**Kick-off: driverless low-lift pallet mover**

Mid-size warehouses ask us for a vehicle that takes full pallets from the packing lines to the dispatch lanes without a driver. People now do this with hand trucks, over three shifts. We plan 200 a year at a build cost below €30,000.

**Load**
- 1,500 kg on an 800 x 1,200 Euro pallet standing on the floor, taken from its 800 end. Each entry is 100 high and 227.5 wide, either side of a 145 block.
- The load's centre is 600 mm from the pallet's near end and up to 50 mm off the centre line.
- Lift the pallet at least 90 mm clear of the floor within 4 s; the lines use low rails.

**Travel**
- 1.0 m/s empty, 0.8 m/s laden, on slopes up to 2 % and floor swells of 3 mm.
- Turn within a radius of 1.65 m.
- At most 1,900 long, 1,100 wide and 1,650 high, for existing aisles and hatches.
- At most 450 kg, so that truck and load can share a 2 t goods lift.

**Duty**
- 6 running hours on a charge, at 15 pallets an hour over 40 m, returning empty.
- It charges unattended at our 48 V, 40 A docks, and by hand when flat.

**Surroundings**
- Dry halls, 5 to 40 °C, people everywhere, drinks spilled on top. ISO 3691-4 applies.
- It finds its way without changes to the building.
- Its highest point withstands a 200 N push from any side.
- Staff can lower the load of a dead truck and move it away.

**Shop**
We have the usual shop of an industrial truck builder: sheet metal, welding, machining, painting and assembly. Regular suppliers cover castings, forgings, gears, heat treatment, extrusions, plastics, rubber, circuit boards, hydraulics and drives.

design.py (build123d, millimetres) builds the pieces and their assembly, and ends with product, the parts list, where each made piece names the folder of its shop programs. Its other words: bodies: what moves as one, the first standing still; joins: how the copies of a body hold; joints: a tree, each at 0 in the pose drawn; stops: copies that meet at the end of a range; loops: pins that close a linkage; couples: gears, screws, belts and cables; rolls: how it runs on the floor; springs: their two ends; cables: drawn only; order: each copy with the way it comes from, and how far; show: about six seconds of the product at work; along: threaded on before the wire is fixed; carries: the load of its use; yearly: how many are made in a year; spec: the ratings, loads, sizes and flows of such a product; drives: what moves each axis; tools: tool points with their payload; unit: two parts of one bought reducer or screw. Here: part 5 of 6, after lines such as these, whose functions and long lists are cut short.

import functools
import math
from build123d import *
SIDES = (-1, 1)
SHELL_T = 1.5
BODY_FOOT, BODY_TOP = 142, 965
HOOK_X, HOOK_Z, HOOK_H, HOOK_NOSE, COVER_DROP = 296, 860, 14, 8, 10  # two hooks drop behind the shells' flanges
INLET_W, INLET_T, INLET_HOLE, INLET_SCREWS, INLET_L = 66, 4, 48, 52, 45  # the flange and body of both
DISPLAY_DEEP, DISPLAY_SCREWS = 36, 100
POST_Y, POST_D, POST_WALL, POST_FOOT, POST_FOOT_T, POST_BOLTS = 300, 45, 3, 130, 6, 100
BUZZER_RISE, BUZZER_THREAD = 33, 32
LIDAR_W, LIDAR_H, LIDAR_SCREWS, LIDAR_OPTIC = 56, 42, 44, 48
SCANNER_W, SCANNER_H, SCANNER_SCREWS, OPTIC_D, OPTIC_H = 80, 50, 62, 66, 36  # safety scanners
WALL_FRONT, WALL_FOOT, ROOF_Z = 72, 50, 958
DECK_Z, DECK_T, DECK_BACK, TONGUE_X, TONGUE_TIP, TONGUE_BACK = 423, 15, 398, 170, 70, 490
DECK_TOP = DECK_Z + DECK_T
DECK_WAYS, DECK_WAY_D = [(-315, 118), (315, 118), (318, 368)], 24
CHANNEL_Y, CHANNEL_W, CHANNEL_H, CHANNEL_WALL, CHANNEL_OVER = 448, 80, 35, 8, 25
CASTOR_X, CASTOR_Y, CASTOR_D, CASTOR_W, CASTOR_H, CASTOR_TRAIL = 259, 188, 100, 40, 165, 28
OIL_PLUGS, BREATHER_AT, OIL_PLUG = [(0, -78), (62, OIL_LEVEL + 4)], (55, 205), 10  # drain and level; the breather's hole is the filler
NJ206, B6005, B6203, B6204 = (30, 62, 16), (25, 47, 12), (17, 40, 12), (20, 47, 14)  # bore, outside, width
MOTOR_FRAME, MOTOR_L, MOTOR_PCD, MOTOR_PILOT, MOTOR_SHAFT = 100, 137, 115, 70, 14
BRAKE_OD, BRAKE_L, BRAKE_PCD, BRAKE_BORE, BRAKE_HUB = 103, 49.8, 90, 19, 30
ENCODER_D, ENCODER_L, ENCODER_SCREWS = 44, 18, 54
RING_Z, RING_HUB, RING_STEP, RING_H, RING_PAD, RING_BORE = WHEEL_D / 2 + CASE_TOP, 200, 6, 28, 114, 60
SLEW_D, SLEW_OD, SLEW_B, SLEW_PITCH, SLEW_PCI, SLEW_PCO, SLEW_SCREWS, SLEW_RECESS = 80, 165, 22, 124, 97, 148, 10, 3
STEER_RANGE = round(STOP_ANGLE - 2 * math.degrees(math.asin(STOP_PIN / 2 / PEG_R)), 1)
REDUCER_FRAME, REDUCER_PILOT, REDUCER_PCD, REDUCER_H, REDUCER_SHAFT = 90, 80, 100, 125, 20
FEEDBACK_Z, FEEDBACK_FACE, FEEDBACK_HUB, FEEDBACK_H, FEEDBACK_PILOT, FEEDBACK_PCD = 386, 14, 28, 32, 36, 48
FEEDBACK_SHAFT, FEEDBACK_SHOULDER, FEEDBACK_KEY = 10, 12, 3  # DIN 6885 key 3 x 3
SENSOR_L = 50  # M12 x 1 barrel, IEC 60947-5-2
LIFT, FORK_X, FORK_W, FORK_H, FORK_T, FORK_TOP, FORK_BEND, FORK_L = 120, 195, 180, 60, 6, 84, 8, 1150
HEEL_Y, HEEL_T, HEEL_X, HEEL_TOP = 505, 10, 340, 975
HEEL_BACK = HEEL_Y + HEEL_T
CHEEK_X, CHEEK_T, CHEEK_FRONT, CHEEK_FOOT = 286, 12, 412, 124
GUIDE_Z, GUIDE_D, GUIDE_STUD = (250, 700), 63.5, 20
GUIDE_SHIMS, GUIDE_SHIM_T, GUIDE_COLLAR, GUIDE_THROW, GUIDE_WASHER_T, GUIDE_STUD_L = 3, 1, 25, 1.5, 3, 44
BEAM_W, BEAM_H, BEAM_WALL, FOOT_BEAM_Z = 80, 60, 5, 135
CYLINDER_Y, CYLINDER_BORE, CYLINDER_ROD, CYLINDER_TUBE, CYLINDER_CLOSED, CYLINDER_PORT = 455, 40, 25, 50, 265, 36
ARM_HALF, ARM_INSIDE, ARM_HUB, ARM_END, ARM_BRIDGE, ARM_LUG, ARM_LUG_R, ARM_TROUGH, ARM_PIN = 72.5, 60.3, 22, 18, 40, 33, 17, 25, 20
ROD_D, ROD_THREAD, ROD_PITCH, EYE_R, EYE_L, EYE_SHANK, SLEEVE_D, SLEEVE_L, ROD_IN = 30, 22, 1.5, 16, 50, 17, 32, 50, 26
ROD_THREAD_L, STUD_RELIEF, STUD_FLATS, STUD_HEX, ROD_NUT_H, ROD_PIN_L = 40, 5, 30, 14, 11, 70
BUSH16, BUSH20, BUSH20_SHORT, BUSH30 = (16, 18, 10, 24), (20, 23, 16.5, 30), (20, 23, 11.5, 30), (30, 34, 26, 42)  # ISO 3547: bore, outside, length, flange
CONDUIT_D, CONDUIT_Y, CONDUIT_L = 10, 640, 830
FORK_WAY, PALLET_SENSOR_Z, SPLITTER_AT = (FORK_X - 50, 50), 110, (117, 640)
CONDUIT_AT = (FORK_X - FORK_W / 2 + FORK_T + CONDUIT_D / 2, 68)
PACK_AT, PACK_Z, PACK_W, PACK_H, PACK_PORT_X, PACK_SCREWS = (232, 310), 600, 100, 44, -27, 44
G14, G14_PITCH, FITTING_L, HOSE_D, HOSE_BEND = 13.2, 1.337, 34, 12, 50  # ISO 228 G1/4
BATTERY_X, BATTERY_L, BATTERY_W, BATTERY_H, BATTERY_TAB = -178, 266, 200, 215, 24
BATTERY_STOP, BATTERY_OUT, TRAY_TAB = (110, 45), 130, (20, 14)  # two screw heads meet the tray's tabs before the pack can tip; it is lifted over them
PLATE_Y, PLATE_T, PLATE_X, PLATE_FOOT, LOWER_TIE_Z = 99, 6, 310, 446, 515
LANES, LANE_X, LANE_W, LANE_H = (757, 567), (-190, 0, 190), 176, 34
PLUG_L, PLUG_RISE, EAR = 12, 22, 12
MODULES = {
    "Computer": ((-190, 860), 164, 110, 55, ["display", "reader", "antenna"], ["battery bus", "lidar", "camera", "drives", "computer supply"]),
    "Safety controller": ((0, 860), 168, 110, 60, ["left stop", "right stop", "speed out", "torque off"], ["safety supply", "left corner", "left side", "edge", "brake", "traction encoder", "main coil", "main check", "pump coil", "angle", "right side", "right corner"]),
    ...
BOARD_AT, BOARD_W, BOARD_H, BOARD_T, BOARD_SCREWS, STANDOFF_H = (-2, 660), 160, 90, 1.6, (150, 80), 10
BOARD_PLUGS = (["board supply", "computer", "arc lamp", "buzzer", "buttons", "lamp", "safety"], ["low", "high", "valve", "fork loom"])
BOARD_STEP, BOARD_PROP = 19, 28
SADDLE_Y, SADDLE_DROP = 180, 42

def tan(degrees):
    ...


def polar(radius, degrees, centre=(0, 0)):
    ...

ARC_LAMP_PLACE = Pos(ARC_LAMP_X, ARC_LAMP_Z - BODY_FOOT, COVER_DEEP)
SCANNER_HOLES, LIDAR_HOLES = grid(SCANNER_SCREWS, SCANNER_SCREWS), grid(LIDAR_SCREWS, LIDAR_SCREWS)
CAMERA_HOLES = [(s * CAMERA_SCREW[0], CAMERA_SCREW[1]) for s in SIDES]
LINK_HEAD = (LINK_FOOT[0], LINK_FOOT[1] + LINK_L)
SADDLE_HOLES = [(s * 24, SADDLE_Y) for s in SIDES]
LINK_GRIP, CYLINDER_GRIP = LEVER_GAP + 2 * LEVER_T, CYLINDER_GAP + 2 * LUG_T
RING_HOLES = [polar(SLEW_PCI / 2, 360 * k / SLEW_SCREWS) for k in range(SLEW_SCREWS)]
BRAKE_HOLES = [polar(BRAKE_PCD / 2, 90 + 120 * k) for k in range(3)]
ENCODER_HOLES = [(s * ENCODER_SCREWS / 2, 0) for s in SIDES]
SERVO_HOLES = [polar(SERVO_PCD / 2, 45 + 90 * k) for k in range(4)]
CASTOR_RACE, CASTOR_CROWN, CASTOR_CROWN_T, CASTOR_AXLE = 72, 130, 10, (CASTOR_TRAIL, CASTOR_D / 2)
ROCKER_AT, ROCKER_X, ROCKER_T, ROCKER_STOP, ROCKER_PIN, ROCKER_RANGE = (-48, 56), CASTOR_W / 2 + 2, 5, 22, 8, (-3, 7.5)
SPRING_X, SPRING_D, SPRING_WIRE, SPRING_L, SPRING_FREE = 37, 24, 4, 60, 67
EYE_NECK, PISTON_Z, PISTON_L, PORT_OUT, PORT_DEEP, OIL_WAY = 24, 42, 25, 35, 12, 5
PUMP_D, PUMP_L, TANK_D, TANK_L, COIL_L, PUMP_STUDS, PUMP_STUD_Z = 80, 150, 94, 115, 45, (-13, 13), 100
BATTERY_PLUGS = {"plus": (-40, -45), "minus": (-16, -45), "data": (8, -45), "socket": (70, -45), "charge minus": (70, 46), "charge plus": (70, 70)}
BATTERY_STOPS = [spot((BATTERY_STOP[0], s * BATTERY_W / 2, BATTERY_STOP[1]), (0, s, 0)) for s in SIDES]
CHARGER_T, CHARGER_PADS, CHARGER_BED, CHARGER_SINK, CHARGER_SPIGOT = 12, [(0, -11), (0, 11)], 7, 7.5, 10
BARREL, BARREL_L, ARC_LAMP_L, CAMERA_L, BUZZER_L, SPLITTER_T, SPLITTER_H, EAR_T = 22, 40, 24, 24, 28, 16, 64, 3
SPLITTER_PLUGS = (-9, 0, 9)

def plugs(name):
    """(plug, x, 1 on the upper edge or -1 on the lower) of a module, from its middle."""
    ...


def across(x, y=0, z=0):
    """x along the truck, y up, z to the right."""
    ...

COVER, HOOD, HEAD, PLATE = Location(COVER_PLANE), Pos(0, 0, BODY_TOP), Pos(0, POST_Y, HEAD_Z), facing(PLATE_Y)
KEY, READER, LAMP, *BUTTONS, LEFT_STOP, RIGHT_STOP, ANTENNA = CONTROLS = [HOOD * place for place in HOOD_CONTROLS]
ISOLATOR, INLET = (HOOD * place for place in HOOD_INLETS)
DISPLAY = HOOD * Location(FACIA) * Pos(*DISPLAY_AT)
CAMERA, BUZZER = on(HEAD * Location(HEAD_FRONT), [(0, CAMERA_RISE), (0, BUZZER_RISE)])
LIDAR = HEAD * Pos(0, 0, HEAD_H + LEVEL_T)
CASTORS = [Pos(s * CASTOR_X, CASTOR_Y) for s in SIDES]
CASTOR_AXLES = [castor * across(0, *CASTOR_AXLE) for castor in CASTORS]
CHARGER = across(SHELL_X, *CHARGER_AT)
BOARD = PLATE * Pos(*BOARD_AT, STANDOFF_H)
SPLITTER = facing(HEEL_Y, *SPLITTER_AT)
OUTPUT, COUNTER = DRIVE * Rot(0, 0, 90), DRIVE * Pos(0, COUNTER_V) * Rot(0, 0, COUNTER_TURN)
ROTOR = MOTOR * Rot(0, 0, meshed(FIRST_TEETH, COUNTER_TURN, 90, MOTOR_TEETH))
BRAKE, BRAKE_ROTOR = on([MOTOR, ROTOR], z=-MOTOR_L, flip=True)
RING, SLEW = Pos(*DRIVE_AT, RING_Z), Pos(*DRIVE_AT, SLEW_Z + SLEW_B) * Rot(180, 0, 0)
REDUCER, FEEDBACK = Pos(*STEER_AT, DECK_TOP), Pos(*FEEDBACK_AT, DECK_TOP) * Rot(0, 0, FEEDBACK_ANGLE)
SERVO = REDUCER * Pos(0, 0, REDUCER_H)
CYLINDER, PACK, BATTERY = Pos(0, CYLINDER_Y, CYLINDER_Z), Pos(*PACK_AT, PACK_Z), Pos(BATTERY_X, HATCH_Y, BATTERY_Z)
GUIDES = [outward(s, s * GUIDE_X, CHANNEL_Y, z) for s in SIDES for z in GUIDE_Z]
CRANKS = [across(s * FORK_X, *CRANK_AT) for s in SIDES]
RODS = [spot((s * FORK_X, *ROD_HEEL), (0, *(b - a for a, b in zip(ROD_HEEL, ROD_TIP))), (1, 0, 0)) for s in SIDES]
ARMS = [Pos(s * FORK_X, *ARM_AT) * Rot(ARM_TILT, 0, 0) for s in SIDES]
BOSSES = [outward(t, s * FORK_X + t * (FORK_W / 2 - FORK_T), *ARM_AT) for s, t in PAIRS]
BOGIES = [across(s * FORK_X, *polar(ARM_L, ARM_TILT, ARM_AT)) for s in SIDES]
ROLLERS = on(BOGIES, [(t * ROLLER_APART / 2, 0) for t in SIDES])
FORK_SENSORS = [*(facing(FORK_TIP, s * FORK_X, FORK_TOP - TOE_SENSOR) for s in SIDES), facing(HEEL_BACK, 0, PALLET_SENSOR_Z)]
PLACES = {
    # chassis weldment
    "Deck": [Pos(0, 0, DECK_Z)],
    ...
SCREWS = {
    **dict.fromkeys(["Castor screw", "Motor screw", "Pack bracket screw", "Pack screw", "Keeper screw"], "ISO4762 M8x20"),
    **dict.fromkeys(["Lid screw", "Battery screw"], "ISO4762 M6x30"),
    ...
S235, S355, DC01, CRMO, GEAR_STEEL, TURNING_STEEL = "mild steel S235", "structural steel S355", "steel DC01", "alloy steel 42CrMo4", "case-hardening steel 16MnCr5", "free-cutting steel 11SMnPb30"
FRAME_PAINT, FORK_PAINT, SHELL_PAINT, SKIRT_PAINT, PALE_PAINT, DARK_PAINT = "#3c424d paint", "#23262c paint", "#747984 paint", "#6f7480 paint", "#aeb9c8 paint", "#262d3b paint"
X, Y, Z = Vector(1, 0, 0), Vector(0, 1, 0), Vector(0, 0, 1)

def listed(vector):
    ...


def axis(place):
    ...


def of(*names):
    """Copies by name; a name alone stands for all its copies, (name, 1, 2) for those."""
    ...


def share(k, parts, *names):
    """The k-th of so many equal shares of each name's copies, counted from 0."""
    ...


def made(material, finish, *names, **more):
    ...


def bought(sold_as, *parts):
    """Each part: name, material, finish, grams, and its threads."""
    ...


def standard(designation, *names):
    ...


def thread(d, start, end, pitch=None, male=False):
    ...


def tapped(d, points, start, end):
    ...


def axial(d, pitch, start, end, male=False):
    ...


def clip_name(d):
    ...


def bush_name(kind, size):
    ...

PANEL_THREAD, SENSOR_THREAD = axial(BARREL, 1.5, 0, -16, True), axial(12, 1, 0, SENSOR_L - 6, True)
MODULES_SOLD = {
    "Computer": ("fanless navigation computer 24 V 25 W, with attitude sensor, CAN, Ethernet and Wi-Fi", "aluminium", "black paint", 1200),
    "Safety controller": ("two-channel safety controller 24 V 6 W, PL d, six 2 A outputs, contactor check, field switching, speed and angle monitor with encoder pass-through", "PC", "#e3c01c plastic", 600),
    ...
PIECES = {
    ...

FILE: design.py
    **made("ductile iron EN-GJS-800-10", FORK_PAINT, "Roller arm"),  # austempered, yield 500 MPa
    **made(CRMO, "steel", "Crank shaft", "Link pin", "Cylinder pin", "Pivot pin", "Rod pin", "Bogie pin", "Roller axle", "Output shaft", "Steering ring"),
    **made(GEAR_STEEL, "steel", "Countershaft", "Final gear", "First gear", "Motor pinion", "Steering pinion"),
    **made("cast iron", "#4a5563 paint", "Gear case"),
    **made("aluminium 6061-T6", "aluminium", "Gear lid"),
    **made("acetal (POM)", "white plastic", "Feedback pinion", "Slide strip"),
    **made(S235, "zinc steel", "Pack bracket", "Switch bracket", "Keeper plate"),
    **made(DC01, "zinc steel", "Battery tray", "Display clamp"),
    **made("aluminium 5052-H32", "aluminium", "Electrics plate"),
    **made("FR4", "green", "Interface board"),
    **made(S235, SKIRT_PAINT, "Skirt", "Skirt boss", "Scanner shelf"),
    **made(S235, PALE_PAINT, "Ledge", "Mount plate", "Guard plate"),
    **made(S235, DARK_PAINT, "Mount foot"),
    **made(TURNING_STEEL, "blackened steel", "Guard spacer", "Roller spacer"),
    **made(S235, SHELL_PAINT, "Head bracket", "Levelling plate"),
    **made(DC01, SHELL_PAINT, "Left shell", "Right shell", "Head cover"),
    **made(DC01, DARK_PAINT, "Grille"),
    **made("ABS", "#d8921c plastic", "Cover", "Cover boss", "Cover rib", "Cover hook"),
    **made("ABS", "#d9dce2 plastic", "Hood"),
    **made("ABS", "#c9ccd2 plastic", "Door"),
    **made("ABS", "#30384a plastic", "Pedestal"),
    **{name: {"bought": designation} for name, designation in SCREWS.items()},
    **standard("ISO4035 M12x1", "Limit switch nut", "Lift switch nut", "Fork sensor nut"),
    **standard("ISO4032 M20", "Guide nut"),
    **standard("ISO7089 M20", "Guide washer"),
    **standard("ISO10511 M4", "Grille nut", "Flange nut"),
    **standard("CLINCH M6", "Clinch nut"),
    **standard("CLINCH M5", "Roof nut"),
    **standard("ISO7040 M6", "Guard nut"),
    **standard("ISO7040 M8", "Peg nut"),
    **bought("hardened dowel pin 12 m6 x 40, steel, ISO 8734", ("Steering peg", "hardened steel, 60 HRC", "ground steel", 35.5)),
    **bought("hardened dowel pin 12 m6 x 30, steel, ISO 8734", ("Stop pin", "hardened steel, 60 HRC", "ground steel", 26.6)),
    **bought("hardened dowel pin 8 m6 x 24, steel, ISO 8734", ("Case dowel", "hardened steel, 60 HRC", "ground steel", 9.4)),
    **bought("shim ring 37 x 47 x 0.5, steel, DIN 988", ("Tail shim", "spring steel", "steel", 2.6)),
    **bought("shim ring 28 x 40 x 0.5, steel, DIN 988", ("Counter shim", "spring steel", "steel", 2.5)),
    **bought("shim ring 25 x 35 x 1, steel, DIN 988", ("Guide shim", "spring steel", "steel", 3.7)),
    **bought("support ring 25 x 35 x 2, steel, DIN 988", ("Final ring", "spring steel", "steel", 7.4)),
    **bought("shim ring 20 x 28 x 2, steel, DIN 988", ("First ring", "spring steel", "steel", 4.7)),
    **bought("taper screw plug DIN906 M10x1, steel, hexagon socket 5", ("Oil plug", S235, "blackened steel", 3.9, axial(OIL_PLUG, 1, 0, -8, True))),
    **bought("gearbox breather M10 x 1 with splash baffle, brass", ("Breather", "brass", "brass", 17, axial(OIL_PLUG, 1, 0, -8, True))),
    **standard("ISO2338 6x20", "Lid dowel"),
    **standard("BEARING 6005", "Tail bearing outer", "Tail bearing inner"),
    **standard("BEARING 6203", "Counter bearing outer", "Counter bearing inner"),
    **bought("ball bearing 6204-2RS C3, 20 x 47 x 14, sealed and greased for life, static 6.55 kN", ("Roller bearing outer", "bearing steel", "steel", 75), ("Roller bearing inner", "bearing steel", "steel", 35)),
    **bought("cylindrical roller bearing NJ 206 E, 30 x 62 x 16, static 36.5 kN, its inner rib toward the gear", ("Main bearing outer", "bearing steel", "steel", 135), ("Main bearing inner", "bearing steel", "steel", 70)),
    **bought("bolted crossed roller bearing 80 x 165 x 22, static 50.9 kN", ("Slew bearing outer", "bearing steel", "steel", 1479), ("Slew bearing inner", "bearing steel", "steel", 1121, *tapped(5, RING_HOLES, SLEW_B, 0))),
    **bought("rotary shaft seal 35 x 52 x 7, type A, nbr", ("Shaft seal", "rubber NBR", "black rubber", 18)),
    **{key: value for name, d, grams in (("Output circlip", B6005[0], 1.84), ("Pinion circlip", MOTOR_SHAFT, 0.65), ("Bogie circlip", ARM_PIN, 1.31), ("Feedback circlip", FEEDBACK_SHAFT, 0.43)) for key, value in bought(clip_name(d), (name, "spring steel", "blackened steel", grams)).items()},
    **bought("parallel key DIN6885 A 8 x 7 x 40, steel C45", ("Final key", "steel C45", "steel", 17)),
    **bought("parallel key DIN6885 A 6 x 6 x 16, steel C45", ("First key", "steel C45", "steel", 4)),
    **bought("roll pin 5 x 35", *((name, "spring steel", "blackened steel", 3.5) for name in ("Pivot spring pin", "Link spring pin", "Cylinder spring pin"))),
    **bought("roll pin 5 x 30", ("Rod spring pin", "spring steel", "blackened steel", 3)),
    **bought(bush_name("composite", BUSH16), ("Link bush", "steel with bronze and PTFE lining", "steel", 6)),
    **bought("wrapped composite bush 20 x 23 x 20", ("Eye bush", "steel with bronze and PTFE lining", "steel", 15)),
    **bought(bush_name("composite", BUSH20), ("Pivot bush", "steel with bronze and PTFE lining", "steel", 16)),
    **bought(bush_name("composite", BUSH20_SHORT), ("Bogie bush", "steel with bronze and PTFE lining", "steel", 12)),
    **bought(bush_name("composite", BUSH30), ("Crank bush", "steel with bronze and PTFE lining", "steel", 48)),
    **bought("thin nut ISO 8675 M22 x 1.5", ("Rod nut", "steel", "zinc steel", 42, axial(ROD_THREAD, ROD_PITCH, 0, ROD_NUT_H))),
    **bought("thin nut ISO 8675 M22 x 1.5 LH", ("Left-hand nut", "steel", "zinc steel", 42, {**axial(ROD_THREAD, ROD_PITCH, 0, ROD_NUT_H), "left": True})),
    **bought("panel nut M22 x 1.5", *((name, "PA6", "black plastic", 3, axial(BARREL, 1.5, 0, 5)) for name in ("Panel nut", "Arc lamp nut"))),
    **bought("panel nut M32 x 1.5", ("Buzzer nut", "brass", "nickel", 18, axial(BUZZER_THREAD, 1.5, 0, 6))),
    **bought("male-female hexagon standoff M3 x 10 + 6, 5.5 across flats, brass", ("Standoff", "brass", "brass", 2.2, axial(3, 0.5, 0, -6, True), axial(3, 0.5, STANDOFF_H, STANDOFF_H - 6))),
    **bought("nylon snap bush for a 12 mm hole, grip 6", ("Cable bush", "PA6", "black plastic", 0.55)),
    **bought("nylon snap bush for a 12 mm hole, grip 10", ("Heel bush", "PA6", "black plastic", 0.7)),
    **bought("nylon snap bush for a 20 mm hole, grip 24", ("Post bush", "PA6", "black plastic", 1.8)),
    **bought("nylon snap bush for a 24 mm hole, grip 15", ("Deck bush", "PA6", "black plastic", 1.9)),
    **bought("body washer 6.4 x 17 x 1.5", *((name, "steel", "blackened steel", 2.3) for name in ("Door washer", "Cover washer"))),
    **bought("cable saddle for three leads, 2 x M5", ("Cable saddle", "PA6", "black plastic", 30, *tapped(5, [(x, 0) for x, _ in SADDLE_HOLES], 0, -14))),
    **bought("servo motor 48 V 0.9 kW, 5.4 N m at 1600 rpm, 12.5 N m peak, 2000 rpm top, keyed shaft at both ends, oil seal at the flange", ("Traction motor", "aluminium", "black paint", 5200, *tapped(5, [(x, -y) for x, y in BRAKE_HOLES], -MOTOR_L, 13 - MOTOR_L)), ("Traction motor shaft", "steel", "steel", 480)),
    **bought("spring-applied brake 12 N m, 24 V 25 W, bore 19, with spring-return hand release, tapped for an encoder", ("Brake body", "steel", "zinc steel", 1870, *tapped(3, ENCODER_HOLES, BRAKE_L, BRAKE_L - 8)), ("Brake rotor", "steel", "blackened steel", 144)),
    **bought("sine-cosine safety kit encoder 5 V, 1024 periods, SIL 2, bore 8", ("Encoder housing", "PC", "black plastic", 40), ("Encoder disc", "aluminium", "aluminium", 8)),
    **bought("drive wheel 250 x 75, polyurethane on cast iron, 1000 kg", ("Wheel centre", "cast iron", "dark grey paint", 5600), ("Drive tyre", "polyurethane", "#a8401e rubber", 1100)),
    **bought("load roller 82 x 90, polyurethane on steel, for two 6204 bearings, 560 kg", ("Roller core", "steel", "steel", 930), ("Roller tyre", "polyurethane", "#a8401e rubber", 260)),
    **bought(f"spring-loaded swivel castor 100 x 40, polyurethane, top plate 110 x 85, 350 kg, travel 14, two springs {SPRING_WIRE} x {SPRING_D} x {SPRING_FREE} of 47 N/mm", ("Castor plate", "steel", "zinc steel", 900), ("Castor fork", "steel", "zinc steel", 720), ("Castor rocker", "steel", "zinc steel", 470), ("Castor spring", "spring steel", "blackened steel", 55), ("Castor core", "cast iron", "dark grey paint", 560), ("Castor tyre", "polyurethane", "#a8401e rubber", 150)),
    **bought("planetary reducer 50:1, size 90, 90 N m, keyed output", ("Reducer case", "steel", "aluminium", 3150, *tapped(5, SERVO_HOLES, REDUCER_H, REDUCER_H - 11)), ("Reducer output", "steel", "steel", 450), ("Reducer input", "steel", "steel", 250)),
    **bought("servo motor 48 V 0.4 kW, 1.27 N m, 3.8 N m peak, 3000 rpm, with encoder", ("Steering motor", "aluminium", "black paint", 1190), ("Steering motor shaft", "steel", "steel", 140)),
    **bought("two-channel multiturn absolute safety encoder 58 mm, 24 V, shaft 10 with key and circlip groove", ("Angle encoder", "aluminium", "aluminium", 280, *tapped(4, [polar(FEEDBACK_PCD / 2, 120 * k) for k in range(3)], 0, 8)), ("Angle encoder shaft", "stainless steel", "steel", 58)),
    **bought("stud track roller 63.5 with thrust pad and eccentric collar, stud M20, static 35 kN", ("Guide stud", "bearing steel", "steel", 335, axial(GUIDE_STUD, 2.5, -CHEEK_T, -GUIDE_STUD_L, True)), ("Guide roller", "bearing steel", "steel", 420)),
    **bought("single-acting hydraulic cylinder 40/25 x 120, eyes for 20 mm pins, G1/4, 180 bar", ("Cylinder barrel", "steel", "black paint", 1900, thread(G14, (PORT_OUT, 0, CYLINDER_PORT), (PORT_OUT - PORT_DEEP, 0, CYLINDER_PORT), G14_PITCH)), ("Cylinder rod", "steel", "chrome", 1150)),
    **bought("hydraulic power pack 48 V 1 kW, 1 cc gear pump, 0.7 l tank, relief valve 175 bar, check valve, lowering valve 24 V 18 W with flow control and hand override", ("Power pack", "aluminium", "dark grey paint", 6500, thread(G14, (PACK_PORT_X, PACK_W / 2, PACK_H / 2), (PACK_PORT_X, PACK_W / 2 - PORT_DEEP, PACK_H / 2), G14_PITCH), *(thread(8, (PACK_W / 2, s * PACK_SCREWS / 2, PACK_H / 2), (PACK_W / 2 - 16, s * PACK_SCREWS / 2, PACK_H / 2)) for s in SIDES)), ("Oil tank", "HDPE", "white plastic", 750)),
    **bought("crimp fitting DN5, swivel stud G1/4", ("Hose fitting", "steel", "zinc steel", 55, axial(G14, G14_PITCH, 0, -10, True))),
    "Hose": {"bought": "compact hydraulic hose DN5, 250 bar", "material": "rubber NBR", "finish": "black rubber", "grams": 70, "flexible": True},
    **bought("lithium iron phosphate battery pack 48 V 30 Ah, 100 A, with fuse, protection board, thermistors, CAN, a dock port behind a normally open relay and a 50 A fuse, and a charger port with a 25 A fuse whose pilot wakes the board", ("Battery", "steel", "#27508f paint", 18000, *(thread(6, p.position, p.position - axis(p) * 12) for p in BATTERY_STOPS))),
    **bought("charging contact plate 60 V 40 A, two poles", ("Charging block", "PA6", "black plastic", 60), ("Charging pad", "copper", "copper", 55)),
    **{key: value for name, (sold_as, *rest) in MODULES_SOLD.items() for key, value in bought(sold_as, (name, *rest)).items()},
    **bought("inductive proximity switch M12 x 1, 24 V, 4 mm", ("Limit switch", "brass", "nickel", 30, SENSOR_THREAD)),
    **bought("inductive proximity switch M12 x 1, 24 V, 6 mm", ("Lift switch", "brass", "nickel", 30, SENSOR_THREAD)),
    **bought("diffuse photoelectric sensor M12 x 1, 24 V", ("Fork sensor", "brass", "nickel", 30, SENSOR_THREAD)),
    **bought("sensor splitter box 24 V, three M8 sockets", ("Splitter", "PA6", "#e3c01c plastic", 60)),
    **bought("navigation laser scanner 24 V 4 W, 60 m", ("Lidar", "aluminium", "#c8922a paint", 220, *tapped(4, LIDAR_HOLES, 0, LIDAR_H)), ("Lidar optic", "PC", "black plastic", 60)),
    **bought("safety laser scanner 24 V 4 W, IEC 61496 type 3, PL d, protective field 3 m, 70 ms, two OSSD outputs, switched fields", ("Scanner", "aluminium", DARK_PAINT, 560, *tapped(4, SCANNER_HOLES, 0, SCANNER_H)), ("Scanner optic", "PC", "black plastic", 100)),
    **bought("depth camera 5 V 3 W, USB", ("Camera", "aluminium", "aluminium", 90, *tapped(3, CAMERA_HOLES, -SHELL_T, -SHELL_T - 5))),
    **bought("buzzer 24 V 1 W, 100 dB, M32", ("Buzzer", "PA6", "black plastic", 50, axial(BUZZER_THREAD, 1.5, 0, -16, True))),
    **bought("touch display 7 inch, 24 V 7 W", ("Display", "PC-ABS", "#7d8796 plastic", 620, *tapped(4, [(s * DISPLAY_SCREWS / 2, 0) for s in SIDES], -DISPLAY_DEEP, 9 - DISPLAY_DEEP)), ("Display glass", "glass", "#b5cdf2 plastic", 110)),
    **bought("key switch 22 mm, 60 V 2 A, sealed", ("Key switch", "zinc", "dark grey plastic", 60, PANEL_THREAD)),
    **bought("push button 22 mm, 24 V 2 A, sealed", ("Push button", "PA6", "black plastic", 25, PANEL_THREAD)),
    **bought("emergency stop 22 mm, twist release, two NC contacts 24 V 3 A, sealed", ("Stop button", "PA6", "#e3c01c plastic", 40, PANEL_THREAD), ("Stop button head", "PA6", "red plastic", 14)),
    **bought("card reader 24 V 1 W, 22 mm mount", ("Card reader", "PC", "#b9d3ee plastic", 90, PANEL_THREAD)),
    **bought("LED status lamp 24 V 2 W, 22 mm mount", ("Status lamp", "PC", "#b9d3ee plastic", 60, PANEL_THREAD)),
    **bought("Wi-Fi puck antenna, 22 mm mount", ("Antenna", "ASA", "black plastic", 70, PANEL_THREAD)),
    **bought("battery isolator switch 60 V 150 A, lockable, sealed flange, covered studs", ("Isolator", "PA6-GF30", "red plastic", 230)),
    **bought("charging socket 60 V 20 A, two poles and a pilot, sealed flange, sprung lid", ("Charging socket", "PA6-GF30", "black plastic", 150)),
    **bought("blue arc lamp 24 V 3 W, 22 mm, its optic turned to the floor", ("Arc lamp", "aluminium", "black paint", 45, PANEL_THREAD)),
    "Safety edge": {"bought": "self-adhesive safety edge 25 x 30, two-wire, 8.2 kilohm", "material": "rubber EPDM", "finish": "black rubber", "grams": 520},
    "Cover seal": {"bought": "self-adhesive closed-cell EPDM foam strip 10 x 8", "material": "foam", "finish": "black rubber", "grams": 9},
}

HANDS = list(enumerate(("left", "right")))
BODIES = {
    "chassis": of("Deck"),
    "drive unit": of("Gear case", "Gear lid", "Lid dowel", "Lid screw", "Oil plug", "Breather", "Tail shim", "Counter shim", "Shaft seal", "Main bearing outer", "Tail bearing outer", "Counter bearing outer", "Traction motor", "Motor screw", "Brake body", "Brake screw", "Encoder housing", "Encoder screw", "Slew bearing inner", "Steering ring", "Ring screw", "Case screw", "Case dowel", "Steering peg"),
    "drive wheel": of("Output shaft", "Output circlip", "Final key", "Final gear", "Final ring", "Main bearing inner", "Tail bearing inner", "Wheel centre", "Drive tyre", "Wheel screw"),
    "countershaft": of("Countershaft", "First key", "First gear", "First ring", "Counter bearing inner"),
    "traction rotor": of("Traction motor shaft", "Motor pinion", "Pinion circlip", "Brake rotor", "Encoder disc"),
    "steering pinion": of("Reducer output", "Steering pinion", "Steering set screw"),
    "steering rotor": of("Steering motor shaft", "Reducer input"),
    "feedback pinion": of("Angle encoder shaft", "Feedback pinion", "Feedback circlip"),
    "fork frame": of("Heel plate", "Fork", "Toe", "Cheek", "Cross beam", "Crank lug", "Conduit", "Heel bush", "Flag screw", ("Cylinder lug", 3, 4), "Pivot boss", "Pivot bush", "Guide stud", "Guide shim", "Guide washer", "Guide nut", "Fork sensor", "Fork sensor nut", "Splitter", "Splitter screw", "Crank shaft", "Keeper plate", "Keeper screw", ("Cylinder pin", 2), ("Cylinder spring pin", 2)),
    "ram": of("Cylinder rod"),
    **{f"{hand} crank": share(k, 2, "Crank tube", "Crank lever", "Crank bush") + share(2 * k + 1, 4, "Link pin", "Link spring pin") + share(2 * k, 4, "Eye bush") for k, hand in HANDS},
    **{f"{hand} link": share(k, 2, "Link", "Link bush") for k, hand in HANDS},
    **{f"{hand} rod": share(k, 2, "Push rod", "Rod stud", "Rod eye", "Rod sleeve", "Rod nut", "Left-hand nut", "Rod pin", "Rod spring pin") for k, hand in HANDS},
    **{f"{hand} arm": share(k, 2, "Roller arm", "Pivot pin", "Pivot spring pin", "Bogie pin", "Bogie circlip") + share(2 * k + 1, 4, "Eye bush") for k, hand in HANDS},
    **{f"{hand} bogie": share(k, 2, "Bogie plate", "Bogie bush", "Roller axle", "Roller bearing inner", "Roller spacer") for k, hand in HANDS},
    **{f"load roller {k + 1}": share(k, 4, "Roller core", "Roller tyre", "Roller bearing outer") for k in range(4)},
    **{f"guide roller {k + 1}": share(k, 4, "Guide roller") for k in range(4)},
    **{f"{hand} castor": share(k, 2, "Castor fork", "Castor spring") for k, hand in HANDS},
    **{f"{hand} rocker": share(k, 2, "Castor rocker") for k, hand in HANDS},
    **{f"{hand} castor wheel": share(k, 2, "Castor core", "Castor tyre") for k, hand in HANDS},
}


def joined(how, *pairs):
    """Each copy of the first name to the copy of the second in whose share it falls."""
    sets = [(of(a), of(b)) for a, b in pairs]
    return [[copy, b[k * len(b) // len(a)], how] for a, b in sets for k, copy in enumerate(a)]


JOINS = [
    *joined("weld", *((name, "Deck") for name in ("Side wall", "Rib", "Gusset", "Link lug", ("Cylinder lug", 1, 2))), *((name, "Side wall") for name in ("Guide channel", "Castor seat", "Gusset")), ("Gusset", "Castor seat")),
    *joined("weld", *((name, ("Side wall", k)) for name in ("Tie", "Rear tie", "Rib") for k in (1, 2))),
    *joined("weld", *(("Upright", name) for name in ("Side wall", "Deck", "Rear tie")), ("Guide channel", "Upright")),
    *joined("weld", *((name, "Heel plate") for name in ("Fork", "Cheek", "Crank lug")), ("Toe", "Fork"), ("Pivot boss", "Fork"), ("Conduit", "Fork"), (("Cross beam", 2), "Heel plate")),
    *joined("weld", *(("Cheek", ("Cross beam", k)) for k in (1, 2)), (("Cylinder lug", 3, 4), ("Cross beam", 1)), ("Crank lug", ("Cross beam", 2))),
    *joined("weld", ("Crank lever", "Crank tube"), (("Rod eye", 1, 3), "Rod sleeve"), (("Rod eye", 2, 4), "Push rod"), ("Post", "Post foot"), ("Post cap", "Post"), ("Ledge", "Skirt"), ("Skirt boss", "Skirt"), ("Scanner shelf", "Skirt")),
    *joined("press", ("Pivot bush", "Pivot boss"), ("Crank bush", "Crank tube"), ("Link bush", "Link"), ("Bogie bush", "Bogie plate"), ("Pivot spring pin", "Roller arm"), ("Rod spring pin", "Rod eye")),
    *joined("press", (("Eye bush", 1, 2, 5, 6), "Crank lever"), (("Eye bush", 3, 4, 7, 8), "Roller arm")),
    *joined("press", ("Roller bearing outer", "Roller core"), ("Roller bearing inner", "Roller axle"), ("Main bearing outer", "Gear case"), ("Main bearing inner", "Output shaft"), ("Tail bearing inner", "Output shaft"), ("Counter bearing inner", "Countershaft")),
    *joined("press", ("Shaft seal", "Gear case"), ("Lid dowel", "Gear case"), ("Case dowel", "Gear case"), ("Final gear", "Output shaft"), ("First gear", "Countershaft"), ("Motor pinion", "Traction motor shaft"), ("Steering peg", "Steering ring"), ("Stop pin", "Deck")),
    *joined("press", (("Clinch nut", 1), "Left shell"), (("Clinch nut", 2), "Right shell"), ("Roof nut", "Roof")),
    *joined("snap", ("Cable bush", "Side wall"), ("Post bush", "Post cap"), ("Deck bush", "Deck"), ("Heel bush", "Heel plate")),
    *joined("snap", ("Output circlip", "Output shaft"), ("Pinion circlip", "Traction motor shaft"), ("Bogie circlip", "Bogie pin"), ("Feedback circlip", "Angle encoder shaft")),
    *joined("press", ("Bogie pin", "Roller arm"), ("Cylinder spring pin", ("Cylinder lug", 1, 3)), (("Link spring pin", 1, 3), ("Link lug", 1, 4)), (("Link spring pin", 2, 4), ("Crank lever", 1, 4))),
    *joined("press", ("Roller axle", ("Bogie plate", 1, 3))),
    *joined("press", ("Reducer input", "Steering motor shaft"), ("Encoder disc", "Traction motor shaft")),
    *joined("press", ("Charging pad", "Charging block"), ("Oil tank", "Power pack")),
    *joined("crimp", ("Hose fitting", "Hose")),
    *joined("glue", ("Cover boss", "Cover"), ("Cover rib", "Cover"), ("Cover hook", "Cover"), ("Cover seal", "Hood"), ("Safety edge", "Skirt")),
]


def hinge(name, parent, body, place, way=X, **more):
    return {"name": name, "type": "hinge", "on": parent, "moves": body, "at": listed(place.position), "axis": listed(way), **more}


JOINTS = [
    hinge("steering", "chassis", "drive unit", SLEW, Z, range=[-STEER_RANGE, STEER_RANGE]),
    hinge("traction", "drive unit", "drive wheel", OUTPUT),
    {"name": "lift", "type": "slide", "on": "chassis", "moves": "fork frame", "at": [0, CHANNEL_Y, GUIDE_Z[0]], "axis": listed(Z), "range": [0, LIFT]},
    {"name": "stroke", "type": "slide", "on": "chassis", "moves": "ram", "at": listed(CYLINDER.position), "axis": listed(Z)},
    hinge("countershaft", "drive unit", "countershaft", COUNTER),
    hinge("traction rotor", "drive unit", "traction rotor", ROTOR),
    hinge("steering pinion", "chassis", "steering pinion", REDUCER, Z),
    hinge("steering rotor", "chassis", "steering rotor", SERVO, Z),
    hinge("feedback", "chassis", "feedback pinion", FEEDBACK, Z),
    *(hinge(f"{hand} crank", "fork frame", f"{hand} crank", CRANKS[k]) for k, hand in HANDS),
    *(hinge(f"{hand} link", "chassis", f"{hand} link", across(SIDES[k] * FORK_X, *LINK_HEAD)) for k, hand in HANDS),
    *(hinge(f"{hand} rod", f"{hand} crank", f"{hand} rod", RODS[k]) for k, hand in HANDS),
    *(hinge(f"{hand} arm", "fork frame", f"{hand} arm", ARMS[k]) for k, hand in HANDS),
    *(hinge(f"{hand} bogie", f"{hand} arm", f"{hand} bogie", BOGIES[k], range=[-5, 60], after={"lift": LIFT}, holds_by="load") for k, hand in HANDS),  # the floor keeps a bogie level at every height
    *(hinge(f"load roller {k + 1}", f"{HANDS[k // 2][1]} bogie", f"load roller {k + 1}", place) for k, place in enumerate(ROLLERS)),
    *(hinge(f"guide roller {k + 1}", "fork frame", f"guide roller {k + 1}", place) for k, place in enumerate(GUIDES)),
    *(hinge(f"{hand} swivel", "chassis", f"{hand} castor", CASTORS[k] * Pos(0, 0, CASTOR_CROWN), Z) for k, hand in HANDS),
    *(hinge(f"{hand} rocker", f"{hand} castor", f"{hand} rocker", CASTORS[k] * Pos(0, *ROCKER_AT), range=list(ROCKER_RANGE)) for k, hand in HANDS),  # below 0 its wheel follows the floor into a hollow
    *(hinge(f"{hand} castor wheel", f"{hand} rocker", f"{hand} castor wheel", CASTOR_AXLES[k]) for k, hand in HANDS),
]


def put(copies, way=None, travel=0, *more):
    """One step; the copies leave their place along way, then along the further (way, travel) moves."""
    if way is None:
        return {"put": copies}
    if more:
        return {"put": copies, "path": [listed(w * t) for w, t in ((way, travel), *more)]}
    return {"put": copies, "from": listed(way), "travel": travel}


def home(copies, travel=None, sign=1):
    """Steps for copies that go in along their own axis, those that lie alike together."""
    steps = {}
    for copy in copies:
        name, k = copy.rsplit("-", 1)
        way = axis(PLACES[name][int(k) - 1]) * sign
        steps.setdefault((name, *listed(way)), put([], way, travel or int(SCREWS[name].split("x")[1]) + 5))["put"].append(copy)
    return list(steps.values())


def group(name, steps, *way):
    return [{"group": name, "steps": steps}, put([f"@{name}"], *way)]


def each(copies, *way):
    return [put([copy], *way) for copy in copies]


def sideways(copies, travel, sign=1):
    """The first half of the copies from the left, the second from the right."""
    return [put(copies[k * len(copies) // 2 : (k + 1) * len(copies) // 2], X * s * sign, travel) for k, s in enumerate(SIDES)]


def bearing(name, k, way, travel):
    return put(of((f"{name} bearing outer", k), (f"{name} bearing inner", k)), way, travel)


def roller_leg(k):
    """A roller arm with its bogie and push rod."""
    along, mine = axis(RODS[k]), lambda *names: share(k, 2, *names)
    turnbuckle = [put(mine("Rod stud")), put(mine("Rod nut"), -along, 45), put(mine("Left-hand nut"), along, 45)]
    heel_end = [put(mine("Rod sleeve")), put(mine("Rod eye")[:1], -along, 20)]
    rod = [put(mine("Push rod")), put(mine("Rod eye")[1:], along, 20), *group(f"turnbuckle {k + 1}", turnbuckle, -along, 40), *group(f"rod end {k + 1}", heel_end, -along, 40)]
    plates, bushes = mine("Bogie plate"), mine("Bogie bush")
    bogie = [put(plates[:1])]
    for n in (2 * k + 1, 2 * k + 2):
        bogie += group(f"roller {n}", [put(of(("Roller core", n), ("Roller tyre", n))), bearing("Roller", 2 * n - 1, -X, 30), put(of(("Roller axle", n)), X, 120), bearing("Roller", 2 * n, X, 35), *home(share(n - 1, 4, "Roller spacer"), 20)], X, 20)
    bogie += [put(plates[1:], X, 20), *home(bushes, 15)]
    return [
        put(mine("Roller arm")),
        *home(mine("Eye bush")[2:], 70),
        *group(f"bogie {k + 1}", bogie, -Z, 80),
        put(mine("Bogie pin"), -X, 160),
        *home(mine("Bogie circlip"), 10),
        *group(f"rod {k + 1}", rod, -Y, 60),
        put(mine("Rod pin")[1:], X, 120),
        *home(mine("Rod spring pin")[1:], 40, -1),
    ]


CHASSIS = [
    *group("deck", [put(of("Deck")), put(of("Rib", "Link lug"), -Z, 30)]),  # the bearing's seat is milled on this weldment
    put(of(("Cylinder lug", 1, 2)), Z, 30),
    put(of(("Side wall", 1)), -X, 30),
    put(of("Tie"), X, 30),
    put(of(("Side wall", 2)), X, 30),
    put(of("Gusset"), -Y, 120),
    put(of("Castor seat"), -Z, 120),
    put(of("Upright"), Y, 120),
    put(of("Rear tie"), Z, 70),
    put(of("Guide channel"), Y, 120),
    put(of("Stop pin", "Deck bush"), Z, 40),
]
# Both bearings are pressed on while an anvil reaches the countershaft's ends. The final gear then slides into mesh from the side,
# between the first gear and the lid's bearing, and goes into the case with them.
GEAR_SET = [
    put(of("Countershaft")),
    *home(of("First key"), 20),
    put(of("First gear"), X, 40),
    put(of("First ring"), X, 20),
    bearing("Counter", 1, X, 20),
    bearing("Counter", 2, -X, 25),
    put(of("Final gear"), -Z, 80),
]
GEARBOX = [
    put(of("Gear case")),
    put(of("Lid dowel"), -X, 20),
    put(of("Case dowel"), Z, 20),
    bearing("Main", 1, -X, 90),
    put(of("Shaft seal"), X, 20),
    put(of("Output shaft"), X, 120),
    put(of("Final key"), Z, 8, (-X, 80)),
    put(of("Counter shim"), -X, 70),
    *group("gear set", GEAR_SET, -X, 90),
    put(of("Final ring"), -X, 25),
    bearing("Tail", 1, -X, 25),
    put(of("Output circlip"), -X, 10),
    put(of("Tail shim"), -X, 10),
    put(of("Gear lid"), -X, 30),
    *home(of("Lid screw")),
    *home(of("Oil plug", "Breather"), 12),
    put(of("Wheel centre", "Drive tyre"), X, 80),
    *home(of("Wheel screw"), 70),
    *group("traction motor", [put(of("Traction motor", "Traction motor shaft")), put(of("Motor pinion"), -X, 40), put(of("Pinion circlip"), -X, 10)], X, 130),
    *home(of("Motor screw"), 220),
    put(of("Brake body", "Brake rotor"), X, 80),
    *home(of("Brake screw")),
    put(of("Encoder housing", "Encoder disc"), X, 25),
    *home(of("Encoder screw")),
]
FORK_FRAME = [
    put(of("Heel plate")),
    put(of("Fork"), Y, 30),
    put(of("Toe"), Y, 30),
    put(of("Cheek", "Crank lug"), -Y, 30),
    put(of("Cross beam"), -Y, 120),
    put(of(("Cylinder lug", 3, 4)), -Y, 120),
    *(put([copy], axis(place) * -1, 20, (-Z, 80)) for copy, place in zip(of("Pivot boss"), BOSSES)),
    *(put([copy], X * s, 30, (-Z, 80)) for copy, s in zip(of("Conduit"), SIDES)),
    *(put([copy], axis(place) * -1, 20, (-Z, 80)) for copy, place in zip(of("Pivot bush"), BOSSES)),
    *(step for k, place in enumerate(GUIDES) for step in group(f"guide {k + 1}", [put(share(k, 4, "Guide stud", "Guide roller")), *each(share(k, 4, "Guide shim"), -axis(place), 50)], axis(place), 50)),
    *home(of("Guide washer", "Guide nut"), 35),
    put(of("Fork sensor"), Y, 60),
    put(of("Fork sensor nut"), -Y, 55, (-Z, 110)),
    put(of("Splitter", "Heel bush"), -Y, 30),
    *home(of("Splitter screw", "Flag screw")),
]
CRANK_STEPS = [[put(share(k, 2, "Crank tube")), *sideways(share(k, 2, "Crank lever"), 80), *home(share(k, 2, "Crank bush") + share(2 * k, 4, "Eye bush"), 35)] for k in range(2)]
CONSOLE = [
    put(of("Hood")),
    put(of("Display", "Display glass"), axis(DISPLAY), 50),
    *home(of("Display clamp"), 45, -1),
    *home(of("Display screw")),
    *home(of("Key switch", "Card reader", "Status lamp", "Push button", "Antenna"), 50),
    *(put(share(k, 2, "Stop button", "Stop button head"), axis(place), 50) for k, place in enumerate((LEFT_STOP, RIGHT_STOP))),
    *home(of("Panel nut"), 45),
    *home(of("Isolator", "Charging socket"), 55),
    *home(of("Flange screw")),
    *home(of("Flange nut"), 50),
    put(of("Cover seal"), -Y, 30),
]
ORDER = [
    *CHASSIS,
    put(of("Slew bearing outer", "Slew bearing inner"), -Z, 400),
    *home(of("Slew screw")),
    *group("steering ring", [put(of("Steering ring")), put(of("Steering peg"), Z, 40)], -Z, 400),
    *home(of("Ring screw")),
    *group("gearbox", GEARBOX, -Z, 380),
    *home(of("Case screw"), 90),
    *group("steering gear", [put(of("Reducer case", "Reducer output", "Reducer input")), put(of("Steering pinion"), -Z, 50), *home(of("Steering set screw")), put(of("Steering motor", "Steering motor shaft"), Z, 40), *home(of("Steering motor screw"), 130)], Z, 100, (X, 300)),
    *home(of("Reducer screw"), 270),
    put(of("Angle encoder", "Angle encoder shaft"), Z, 60),
    *home(of("Angle encoder screw"), 50),
    put(of("Feedback pinion"), -Z, 50),
    put(of("Feedback circlip"), -Z, 10),
    *home(of("Limit switch"), 25),
    *home(of("Limit switch nut"), 45),
    *(put(share(k, 2, "Castor plate", "Castor fork", "Castor rocker", "Castor spring", "Castor core", "Castor tyre"), -Z, 140) for k in range(2)),
    *home(of("Castor screw"), CASTOR_H),
    *group("fork frame", FORK_FRAME, -Z, 60, (Y, 150)),
    *(step for k, steps in enumerate(CRANK_STEPS) for step in group(f"crank {k + 1}", steps, -Z, 140)),
    *sideways(of("Crank shaft"), 260),
    put(of("Keeper plate"), -Y, 50, (-Z, 130)),
    *home(of("Keeper screw"), 90),
    *(step for k in range(2) for step in group(f"link {k + 1}", [put(share(k, 2, "Link")), *home(share(k, 2, "Link bush"), 15)], -Z, 400)),
    *(step for k, s in enumerate(SIDES) for step in [*group(f"leg {k + 1}", roller_leg(k), -Z, 120), put(share(k, 2, "Pivot pin"), X * s, 190), *home(share(k, 2, "Pivot spring pin"), 50, -1)]),
    *sideways(of(("Rod pin", 1, 3)), ROD_PIN_L + 5),
    *home(of(("Rod spring pin", 1, 3)), 40, -1),
    *home(of("Link pin"), LINK_GRIP + 10, -1),
    *home(of(("Link spring pin", 1, 4)), 45),
    *home(of(("Link spring pin", 2, 3)), 45, -1),
    *group("cylinder", [put(of("Cylinder barrel", "Cylinder rod")), *home(of(("Hose fitting", 2)), 20)], -Y, 70, (Z, 40), (-Y, 100), (-X, 450)),
    *home(of("Cylinder pin"), 65, -1),
    *home(of("Cylinder spring pin"), 45, -1),
    *group("power pack", [put(of("Power pack", "Oil tank")), put(of("Pack bracket"), X, 20), *home(of("Pack screw"))], Z, 15, (X, 200)),
    *home(of("Pack bracket screw")),
    put(of(("Hose fitting", 1)), Y, 18, (-X, 150), (-Y, 100), (-X, 450)),
    {"put": of("Hose"), "in_place": "threaded"},  # it is bought crimped, and screwed on by its swivel ends
    *group("lift switches", [put(of("Switch bracket")), put(of(("Lift switch nut", 1, 3)), -X, 40), put(of("Lift switch"), X, 60), put(of(("Lift switch nut", 2, 4)), X, 40)], -Y, 160, (Z, 20), (-X, 160)),
    *home(of("Switch bracket screw")),
    put(of("Battery tray"), Z, 20, (-X, 320)),
    put(of("Slide strip"), Z, 20, (-X, 320)),
    *home(of("Strip screw")),
    *group("battery", [put(of("Battery")), *home(of("Battery stop screw"))], -X, BATTERY_OUT - 5, (Z, TRAY_TAB[1]), (-X, 210)),
    *home(of("Battery screw")),
    put(of("Charging block", "Charging pad"), X, 20),
    *home(of("Charging screw")),
    *group("electrics", [put(of("Electrics plate")), put(of(*MODULES), -Y, 20), *home(of("Module screw"), 80), *home(of("Standoff"), 15), put(of("Interface board"), -Y, 80), *home(of("Board screw"), 70)], -Y, 80),
    *home(of("Plate screw"), 80),
    *group("roof", [put(of("Roof")), *home(of("Roof nut"), 10), put(of("Cable saddle"), -Z, 20), *home(of("Saddle screw"))], Z, 60),
    *home(of("Roof screw")),
    *group("post", [put(of("Post foot")), put(of("Post"), Z, 20), put(of("Post cap"), Z, 20)], Z, 60),
    *home(of("Post screw")),
    *group("skirt", [put(of("Skirt")), *home(of("Skirt boss"), 20, -1), put(of("Scanner shelf"), -Z, 20), put(of("Ledge"), Z, 20), *(put(share(k, 4, "Scanner", "Scanner optic"), Y - X * s, 160) for k, s in enumerate(SIDES)), *home(share(0, 2, "Scanner screw")), *home(of("Cover peg")), *home(of("Peg nut"), 20), put(of("Safety edge"), -Z, 40)], -Y, 220),
    *home(of("Skirt screw")),
    *(step for k, name in enumerate(("Left shell", "Right shell")) for step in group(name.lower(), [put(of(name)), put(share(k, 2, "Clinch nut"), Y, 10)], X * SIDES[k], 100)),
    *home(of("Shell screw")),
    *home(of("Cable bush"), 15),
    *sideways(of("Mount foot"), 40),
    *home(of("Mount screw"), 150),
    *sideways(of("Mount plate"), 20),
    *(put(share(k + 2, 4, "Scanner", "Scanner optic"), -Z, 40, (X * s, 100)) for k, s in enumerate(SIDES)),
    *home(share(1, 2, "Scanner screw")),
    put(of("Guard spacer"), Z, 35),
    *sideways(of("Guard plate"), 160),
    *home(of("Guard screw")),
    *home(of("Guard nut"), 80),

    *(step for k, s in enumerate(SIDES) for step in group(f"door {k + 1}", [put(share(k, 2, "Door")), *home(share(k, 2, "Grille"), 40), *home(share(k, 2, "Grille screw"), 40), *home(share(k, 2, "Grille nut"), 15)], X * s, 160)),
    *home(of("Door washer"), 90),
    *home(of("Door screw"), 90),
    *group("console", CONSOLE, Z, 340),
    *home(of("Hood screw")),
    *group("head", [put(of("Head bracket")), put(of("Pedestal"), -Z, 20), *home(of("Pedestal screw"), 100)], Z, 110),
    *home(of("Head bracket screw") + of("Post bush"), 160),
    *group("head cover", [put(of("Head cover")), put(of("Camera"), Y, 130), *home(of("Camera screw")), put(of("Buzzer"), -Y, 40), put(of("Buzzer nut"), Y, 130)], -Y, 130),
    *home(of("Head cover screw")),
    *group("lidar", [put(of("Levelling plate")), put(of("Lidar", "Lidar optic"), Z, 20), *home(of("Lidar screw"))], Z, 20),
    *home(of("Levelling screw"), 90),
    *group("cover", [put(of("Cover")), put(of("Cover boss", "Cover rib", "Cover hook"), Y, 45), put(of("Arc lamp"), -Y, 35), put(of("Arc lamp nut"), Y, 45)], Z, COVER_DROP, (-Y, 100)),
    *home(of("Cover washer"), 25),
    *home(of("Cover screw")),
]


def cable(d, *corners, finish="black rubber", on_body=()):
    """A cable along its corners, each rounded; on_body lists the bodies of the first corners where that isn't the chassis."""
    line = [Vector(p) for p in corners]
    bodies = [*on_body, *["chassis"] * (len(line) - len(on_body))]
    legs = [b - a for a, b in zip(line, line[1:])]
    half_turns = [0, *(tan(a.get_angle(b) / 2) for a, b in zip(legs, legs[1:])), 0]
    room = [0.999 * leg.length / max(a + b, 1e-6) for leg, a, b in zip(legs, half_turns, half_turns[1:])]
    cuts = [0, *(t * min(6 * d, a, b) for t, a, b in zip(half_turns[1:], room, room[1:])), 0]
    through = []
    for k, leg in enumerate(legs):
        way = leg.normalized()
        ends = [(bodies[k], line[k] + way * cuts[k]), (bodies[k + 1], line[k + 1] - way * cuts[k + 1])]
        through += [[body, listed(point), listed(way)] for body, point in ends[: 1 + (leg.length - cuts[k] - cuts[k + 1] > 1)]]
    return {"d": d, "finish": finish, "through": through}


PLUG_Y, BACK_Y, RED = PLATE_Y - PLUG_RISE, 146, "red rubber"
SOCKETS = {plug: (Vector(x0 + x, PLUG_Y, z0 + way * (h / 2 + PLUG_L)), way) for name, ((x0, z0), _, h, *_) in MODULES.items() for plug, x, way in plugs(name)}
TERMINALS = {plug: ((k - (len(edge) - 1) / 2) * BOARD_STEP, way) for way, edge in zip((1, -1), BOARD_PLUGS) for k, plug in enumerate(edge)}
SOCKETS |= {plug: ((BOARD * Pos(x, way * (BOARD_H / 2 - 2), BOARD_T + 3)).position, way) for plug, (x, way) in TERMINALS.items()}
POLES = {pole: (BATTERY * Pos(*at, BATTERY_H + PLUG_L)).position for pole, at in BATTERY_PLUGS.items()}


def front(plug, rise=0):
    """From a plug to its lane in front of the electrics plate, or up into the hood."""
    at, way = SOCKETS[plug]
    lane = min((z for z in (*LANES, BODY_TOP + 30) if (z - at.Z) * way > 0), key=lambda z: abs(z - at.Z))
    return [at, Vector(at.X, at.Y, lane + rise)]


def behind(plug, y=BACK_Y, rise=0):
    """From a plug through the window of its lane to the back of the plate."""
    at, corner = front(plug, rise)
    return [at, corner, Vector(corner.X, y, corner.Z)]


def jumper(d, a, b, rise=0, y=BACK_Y, **look):
    """Between two plugs: along their lane if they share one, else behind the plate."""
    start, end = front(a, rise), front(b, rise)
    if start[1].Z != end[1].Z:
        return cable(d, *behind(a, y, rise), *behind(b, y, rise)[::-1], **look)
    if SOCKETS[a][1] != SOCKETS[b][1] and abs(start[0].X - end[0].X) < 40:
        return cable(d, start[0], start[0] + Z * 18 * SOCKETS[a][1], end[0] + Z * 18 * SOCKETS[b][1], end[0], **look)
    return cable(d, *start, *end[::-1], **look)


def tail(place, length=BARREL_L, free=24, x=0, y=0):
    """The back of a panel fitting, and a point behind it."""
    return [(place * Pos(x, y, -length - extra)).position for extra in (0, free)]


def to_console(d, plug, ends, gap_x=None):
    """Up past the roof's front edge, straight from the top row or through the gap between two of its modules."""
    start = front(plug)
    if gap_x:
        start += [Vector(gap_x, PLUG_Y - 8, start[1].Z + 12), Vector(gap_x, PLUG_Y - 8, BODY_TOP + 30)]
    return cable(d, *start, Vector(ends[1].X, ends[1].Y, start[-1].Z), *ends[::-1])


def up_the_post(d, plug, x, y, *ends):
    return cable(d, *behind(plug, BACK_Y - 16, 6), (x, POST_Y + y, LANES[0] + 60), *ends)


def head_lead(plug, place, length, x):
    end = tail(place, length)[0]
    return up_the_post(4.5, plug, x, -2, (x, POST_Y - 2, end.Z), (x, end.Y, end.Z))


def from_below(d, plug, s, k, *start):
    """Up through the deck's front way on the side s, as its k-th cable, and round the lower tie."""
    x, y = s * DECK_WAYS[1][0] + 6 * k, DECK_WAYS[1][1]
    lane = behind(plug, BACK_Y + 6, 6 * k)
    return cable(d, *start, (x, y, DECK_Z - 40), (x, y, DECK_TOP + 22), (x, BACK_Y + 6, LOWER_TIE_Z - 30), (x, BACK_Y + 6, lane[2].Z), *lane[::-1])


def from_the_drive(d, plug, x, *start):
    """Up through the ring's centre, free to twist as far as the saddle under the roof."""
    rise, top = start[-1], ROOF_Z - SADDLE_DROP / 2
    corners = [*start, (rise[0], rise[1], DECK_TOP), (x, SADDLE_Y + 42, top - 100), (x, SADDLE_Y + 42, top), (x, SADDLE_Y - 34, top), (x, SADDLE_Y - 34, top - 75)]
    return cable(d, *corners, *behind(plug, SADDLE_Y - 28)[::-1], on_body=["drive unit"] * (len(start) + 1))


def from_battery(d, pole, plug):
    x, y, z = POLES[pole]
    return cable(d, (x, y, z), (x, y, z + 40), (x, BACK_Y, z + 40), *behind(plug)[::-1])


def from_the_rear(d, place, x, *down, **look):
    """From the hood's rear slope forward past the post, and down through the roof's left front hand hole."""
    start, (u, v, _) = tail(place, INLET_L, 100, x), down[0]
    return cable(d, *start, (start[1].X, POST_Y - POST_D, start[1].Z), (u, v, start[1].Z), *down, **look)


def from_the_pad(k, pole, **look):
    """From a charging pad's stud up through the deck's rear way, and over the power pack."""
    stud, end = (CHARGER * Pos(*CHARGER_PADS[k], -CHARGER_SPIGOT)).position, POLES[pole]
    x, y, top = DECK_WAYS[2][0] - 3, DECK_WAYS[2][1] + 4.5 * SIDES[k], end.Z + 160
    return cable(7, stud, (x, y, stud.Z), (x, y, top), (end.X, end.Y, top), end, **look)


def to_pump(plug, x, **look):
    end = (PACK * Pos(x, -PACK_W / 2, PUMP_STUD_Z)).position
    lane = behind(plug, BACK_Y + 4)
    turn = [] if abs(lane[2].X - end.X) < 70 else [(end.X, BACK_Y + 4, lane[2].Z)]
    return cable(7, *lane, *turn, (end.X, BACK_Y + 4, end.Z), end, **look)


def upright(d, plug, end, rise=0):
    """To a plug that looks up behind the plate."""
    lane = front(plug, rise)
    return cable(d, *lane, (lane[1].X, BACK_Y - 20, lane[1].Z), (end.X, end.Y, lane[1].Z), end)


def to_splitter(k, *start):
    x, y, z = (SPLITTER * Pos(SPLITTER_PLUGS[k], -SPLITTER_H / 2 - PLUG_L, SPLITTER_T / 2)).position
    return cable(4, *start, (x, y, start[-1][2]), (x, y, z), on_body=["fork frame"] * (len(start) + 2))


def round_the_beam(x, z):
    """Forward at that height, and up the front of the lower cross beam to its top, which stays 88 under the deck at full lift."""
    y = HEEL_Y - BEAM_H - 8
    return [(x, y, z), (x, y, FOOT_BEAM_Z + BEAM_W + 12)]


def along_the_fork(s):
    (x, z), (u, w), end = CONDUIT_AT, FORK_WAY, tail(FORK_SENSORS[s > 0], -SENSOR_L, -20)
    conduit = [(s * x, y, z) for y in (CONDUIT_Y + CONDUIT_L + 25, CONDUIT_Y - 25)]
    return [*end, *conduit, (s * u, HEEL_BACK + 35, w), *round_the_beam(s * u, w)]


BRAKE_LEAD = [(BRAKE * Pos(*polar(BRAKE_OD / 2 + free, -45), 25)).position for free in (0, 22)]
ENCODER_LEAD = (BRAKE * Pos(0, -ENCODER_D / 2, BRAKE_L + 12)).position
UNDER_RING, LOOM = RING_Z - 11, (SPLITTER * Pos(0, SPLITTER_H / 2 + PLUG_L, SPLITTER_T / 2)).position
FEED = behind("battery plus")[::-1]
ARC_LAMP_LEAD = (COVER * ARC_LAMP_PLACE * Pos(0, 3 / 2 - BARREL / 2, 4 - ARC_LAMP_L)).position

# 48 V, from the battery (30 Ah, fused inside at 100 A): 16 mm2 through the isolator, the 80 A fuse and the main contactor to the branch
#   fuses, then 10 mm2 to the traction drive (50 A fuse, draws 60 A at most), the steering drive (20 A fuse and limit) and, by its own
#   contactor, the pump motor (40 A fuse, draws 30 A); all return to the minus bar. The pump runs only at a standstill: 80 A at most.
# Charging, 40 A on the dock: a 10 mm2 lead from each pad to the battery's dock port (50 A fuse). The pads are dead until the computer,
#   once docked, has the battery close its relay. 20 A by hand: 2 x 4 mm2 and a pilot from the socket to the charger port (25 A fuse).
#   The charger's pilot wakes a pack that has cut off, with no computer or key, and keeps its output off while the plug is in.
# 24 V, 10 A, from the converter, which the key switch starts behind the 10 A control fuse: the interface board feeds the computer
#   and the safety controller, switches valve (0.75 A), arc lamp, status lamp and buzzer, and reads buttons, lift switches and,
#   on a fuse of their own, the fork sensors.
# Safety controller: reads both stop buttons, the safety edge, both outputs of each safety scanner, the traction and angle encoders, and
#   the main contactor's mirror contact, which must show it open before each start. Its six outputs: the brake (1 A), both contactor
#   coils, the lowering valve's feed through the board, and two torque-off channels, which go to the traction drive and on to the
#   steering drive. The main contactor cuts both drives and the pump as well.
#   It picks the scanners' fields by speed and angle: 0.8 m ahead at 1 m/s, for 0.15 s of delay and 0.41 m of laden braking. Forks first
#   it allows 0.3 m/s (ISO 3691-4), because a load hides the strip straight behind it; the side scanners' fields then run along both
#   flanks of the load and past it, so that nobody steps into that strip unseen. The fork sensors only find the pallet.
# Traction drive: traction motor, and its encoder's signal as the safety controller passes it on. Steering drive: steering motor and
#   encoder, both limit switches, and the angle by the bus.
# Computer: display, card reader, antenna, lidar and camera, each fed by its own lead, and CAN to the drives, to the battery and, through
#   the board, to the safety controller.
# Every lead is tied to the steel beside it within 100 mm of each plug; the ties are left out
CABLES = [
    from_the_rear(9, ISOLATOR, -12, POLES["plus"], finish=RED),
    from_the_rear(9, ISOLATOR, 12, FEED[0] + Y * 40 + Z * 300, FEED[0] + Z * 200, *FEED, finish=RED),
    from_battery(9, "minus", "battery minus"),
    from_battery(4, "data", "battery bus"),
    from_the_pad(0, "charge minus"),
    from_the_pad(1, "charge plus", finish=RED),
    from_the_rear(11, INLET, 0, POLES["socket"]),
    jumper(9, "main fuse", "main in", 8, finish=RED),
    jumper(9, "main out", "branch in", 8, finish=RED),
    jumper(7, "traction fuse", "traction plus", finish=RED),
    jumper(7, "steering fuse", "steering plus", finish=RED),
    jumper(7, "pump fuse", "pump in", -4, finish=RED),
    to_pump("pump out", PUMP_STUDS[1], finish=RED),
    jumper(7, "minus 2", "traction minus", y=BACK_Y - 8),
    jumper(7, "minus 3", "steering minus"),
    to_pump("minus 4", PUMP_STUDS[0]),
    jumper(4, "control fuse", "48 V plus", finish=RED),
    jumper(4, "minus 1", "48 V minus"),
    jumper(5, "24 V", "board supply", -12),
    jumper(5, "computer", "computer supply"),
    jumper(6, "safety", "safety supply", -8),
    jumper(4, "main coil", "main control", y=BACK_Y - 24),
    jumper(4, "main check", "mirror contact", y=BACK_Y - 14),
    jumper(4, "pump coil", "pump control", y=BACK_Y - 19),
    jumper(4, "torque off", "safe stop", -30),
    jumper(4, "stop out", "steering stop", 4),
    jumper(5, "speed out", "speed in", -20),
    jumper(5, "drives", "bus in", 10),
    jumper(5, "bus out", "steering bus", -6),
    to_console(4, "key", tail(KEY), -100),
    to_console(5, "buttons", tail(BUTTONS[0]), 88),
    *(cable(4, *tail(a, free=20, x=4), *tail(b, free=20, x=-4)[::-1]) for a, b in zip(BUTTONS, BUTTONS[1:])),
    to_console(4, "lamp", tail(LAMP), 100),
    to_console(6, "display", tail(DISPLAY, DISPLAY_DEEP, x=-60, y=38)),
    to_console(4, "reader", tail(READER)),
    to_console(4, "antenna", tail(ANTENNA)),
    to_console(5, "left stop", tail(LEFT_STOP, free=30)),
    to_console(5, "right stop", tail(RIGHT_STOP, free=30)),
    cable(4, *front("arc lamp", -4), (ARC_LAMP_LEAD.X, ARC_LAMP_LEAD.Y, LANES[0] - 4), ARC_LAMP_LEAD),
    up_the_post(6, "lidar", 0, 3, (0, POST_Y + 3, LIDAR.position.Z)),
    head_lead("camera", CAMERA, CAMERA_L, -4),
    head_lead("buzzer", BUZZER, BUZZER_L, 4),
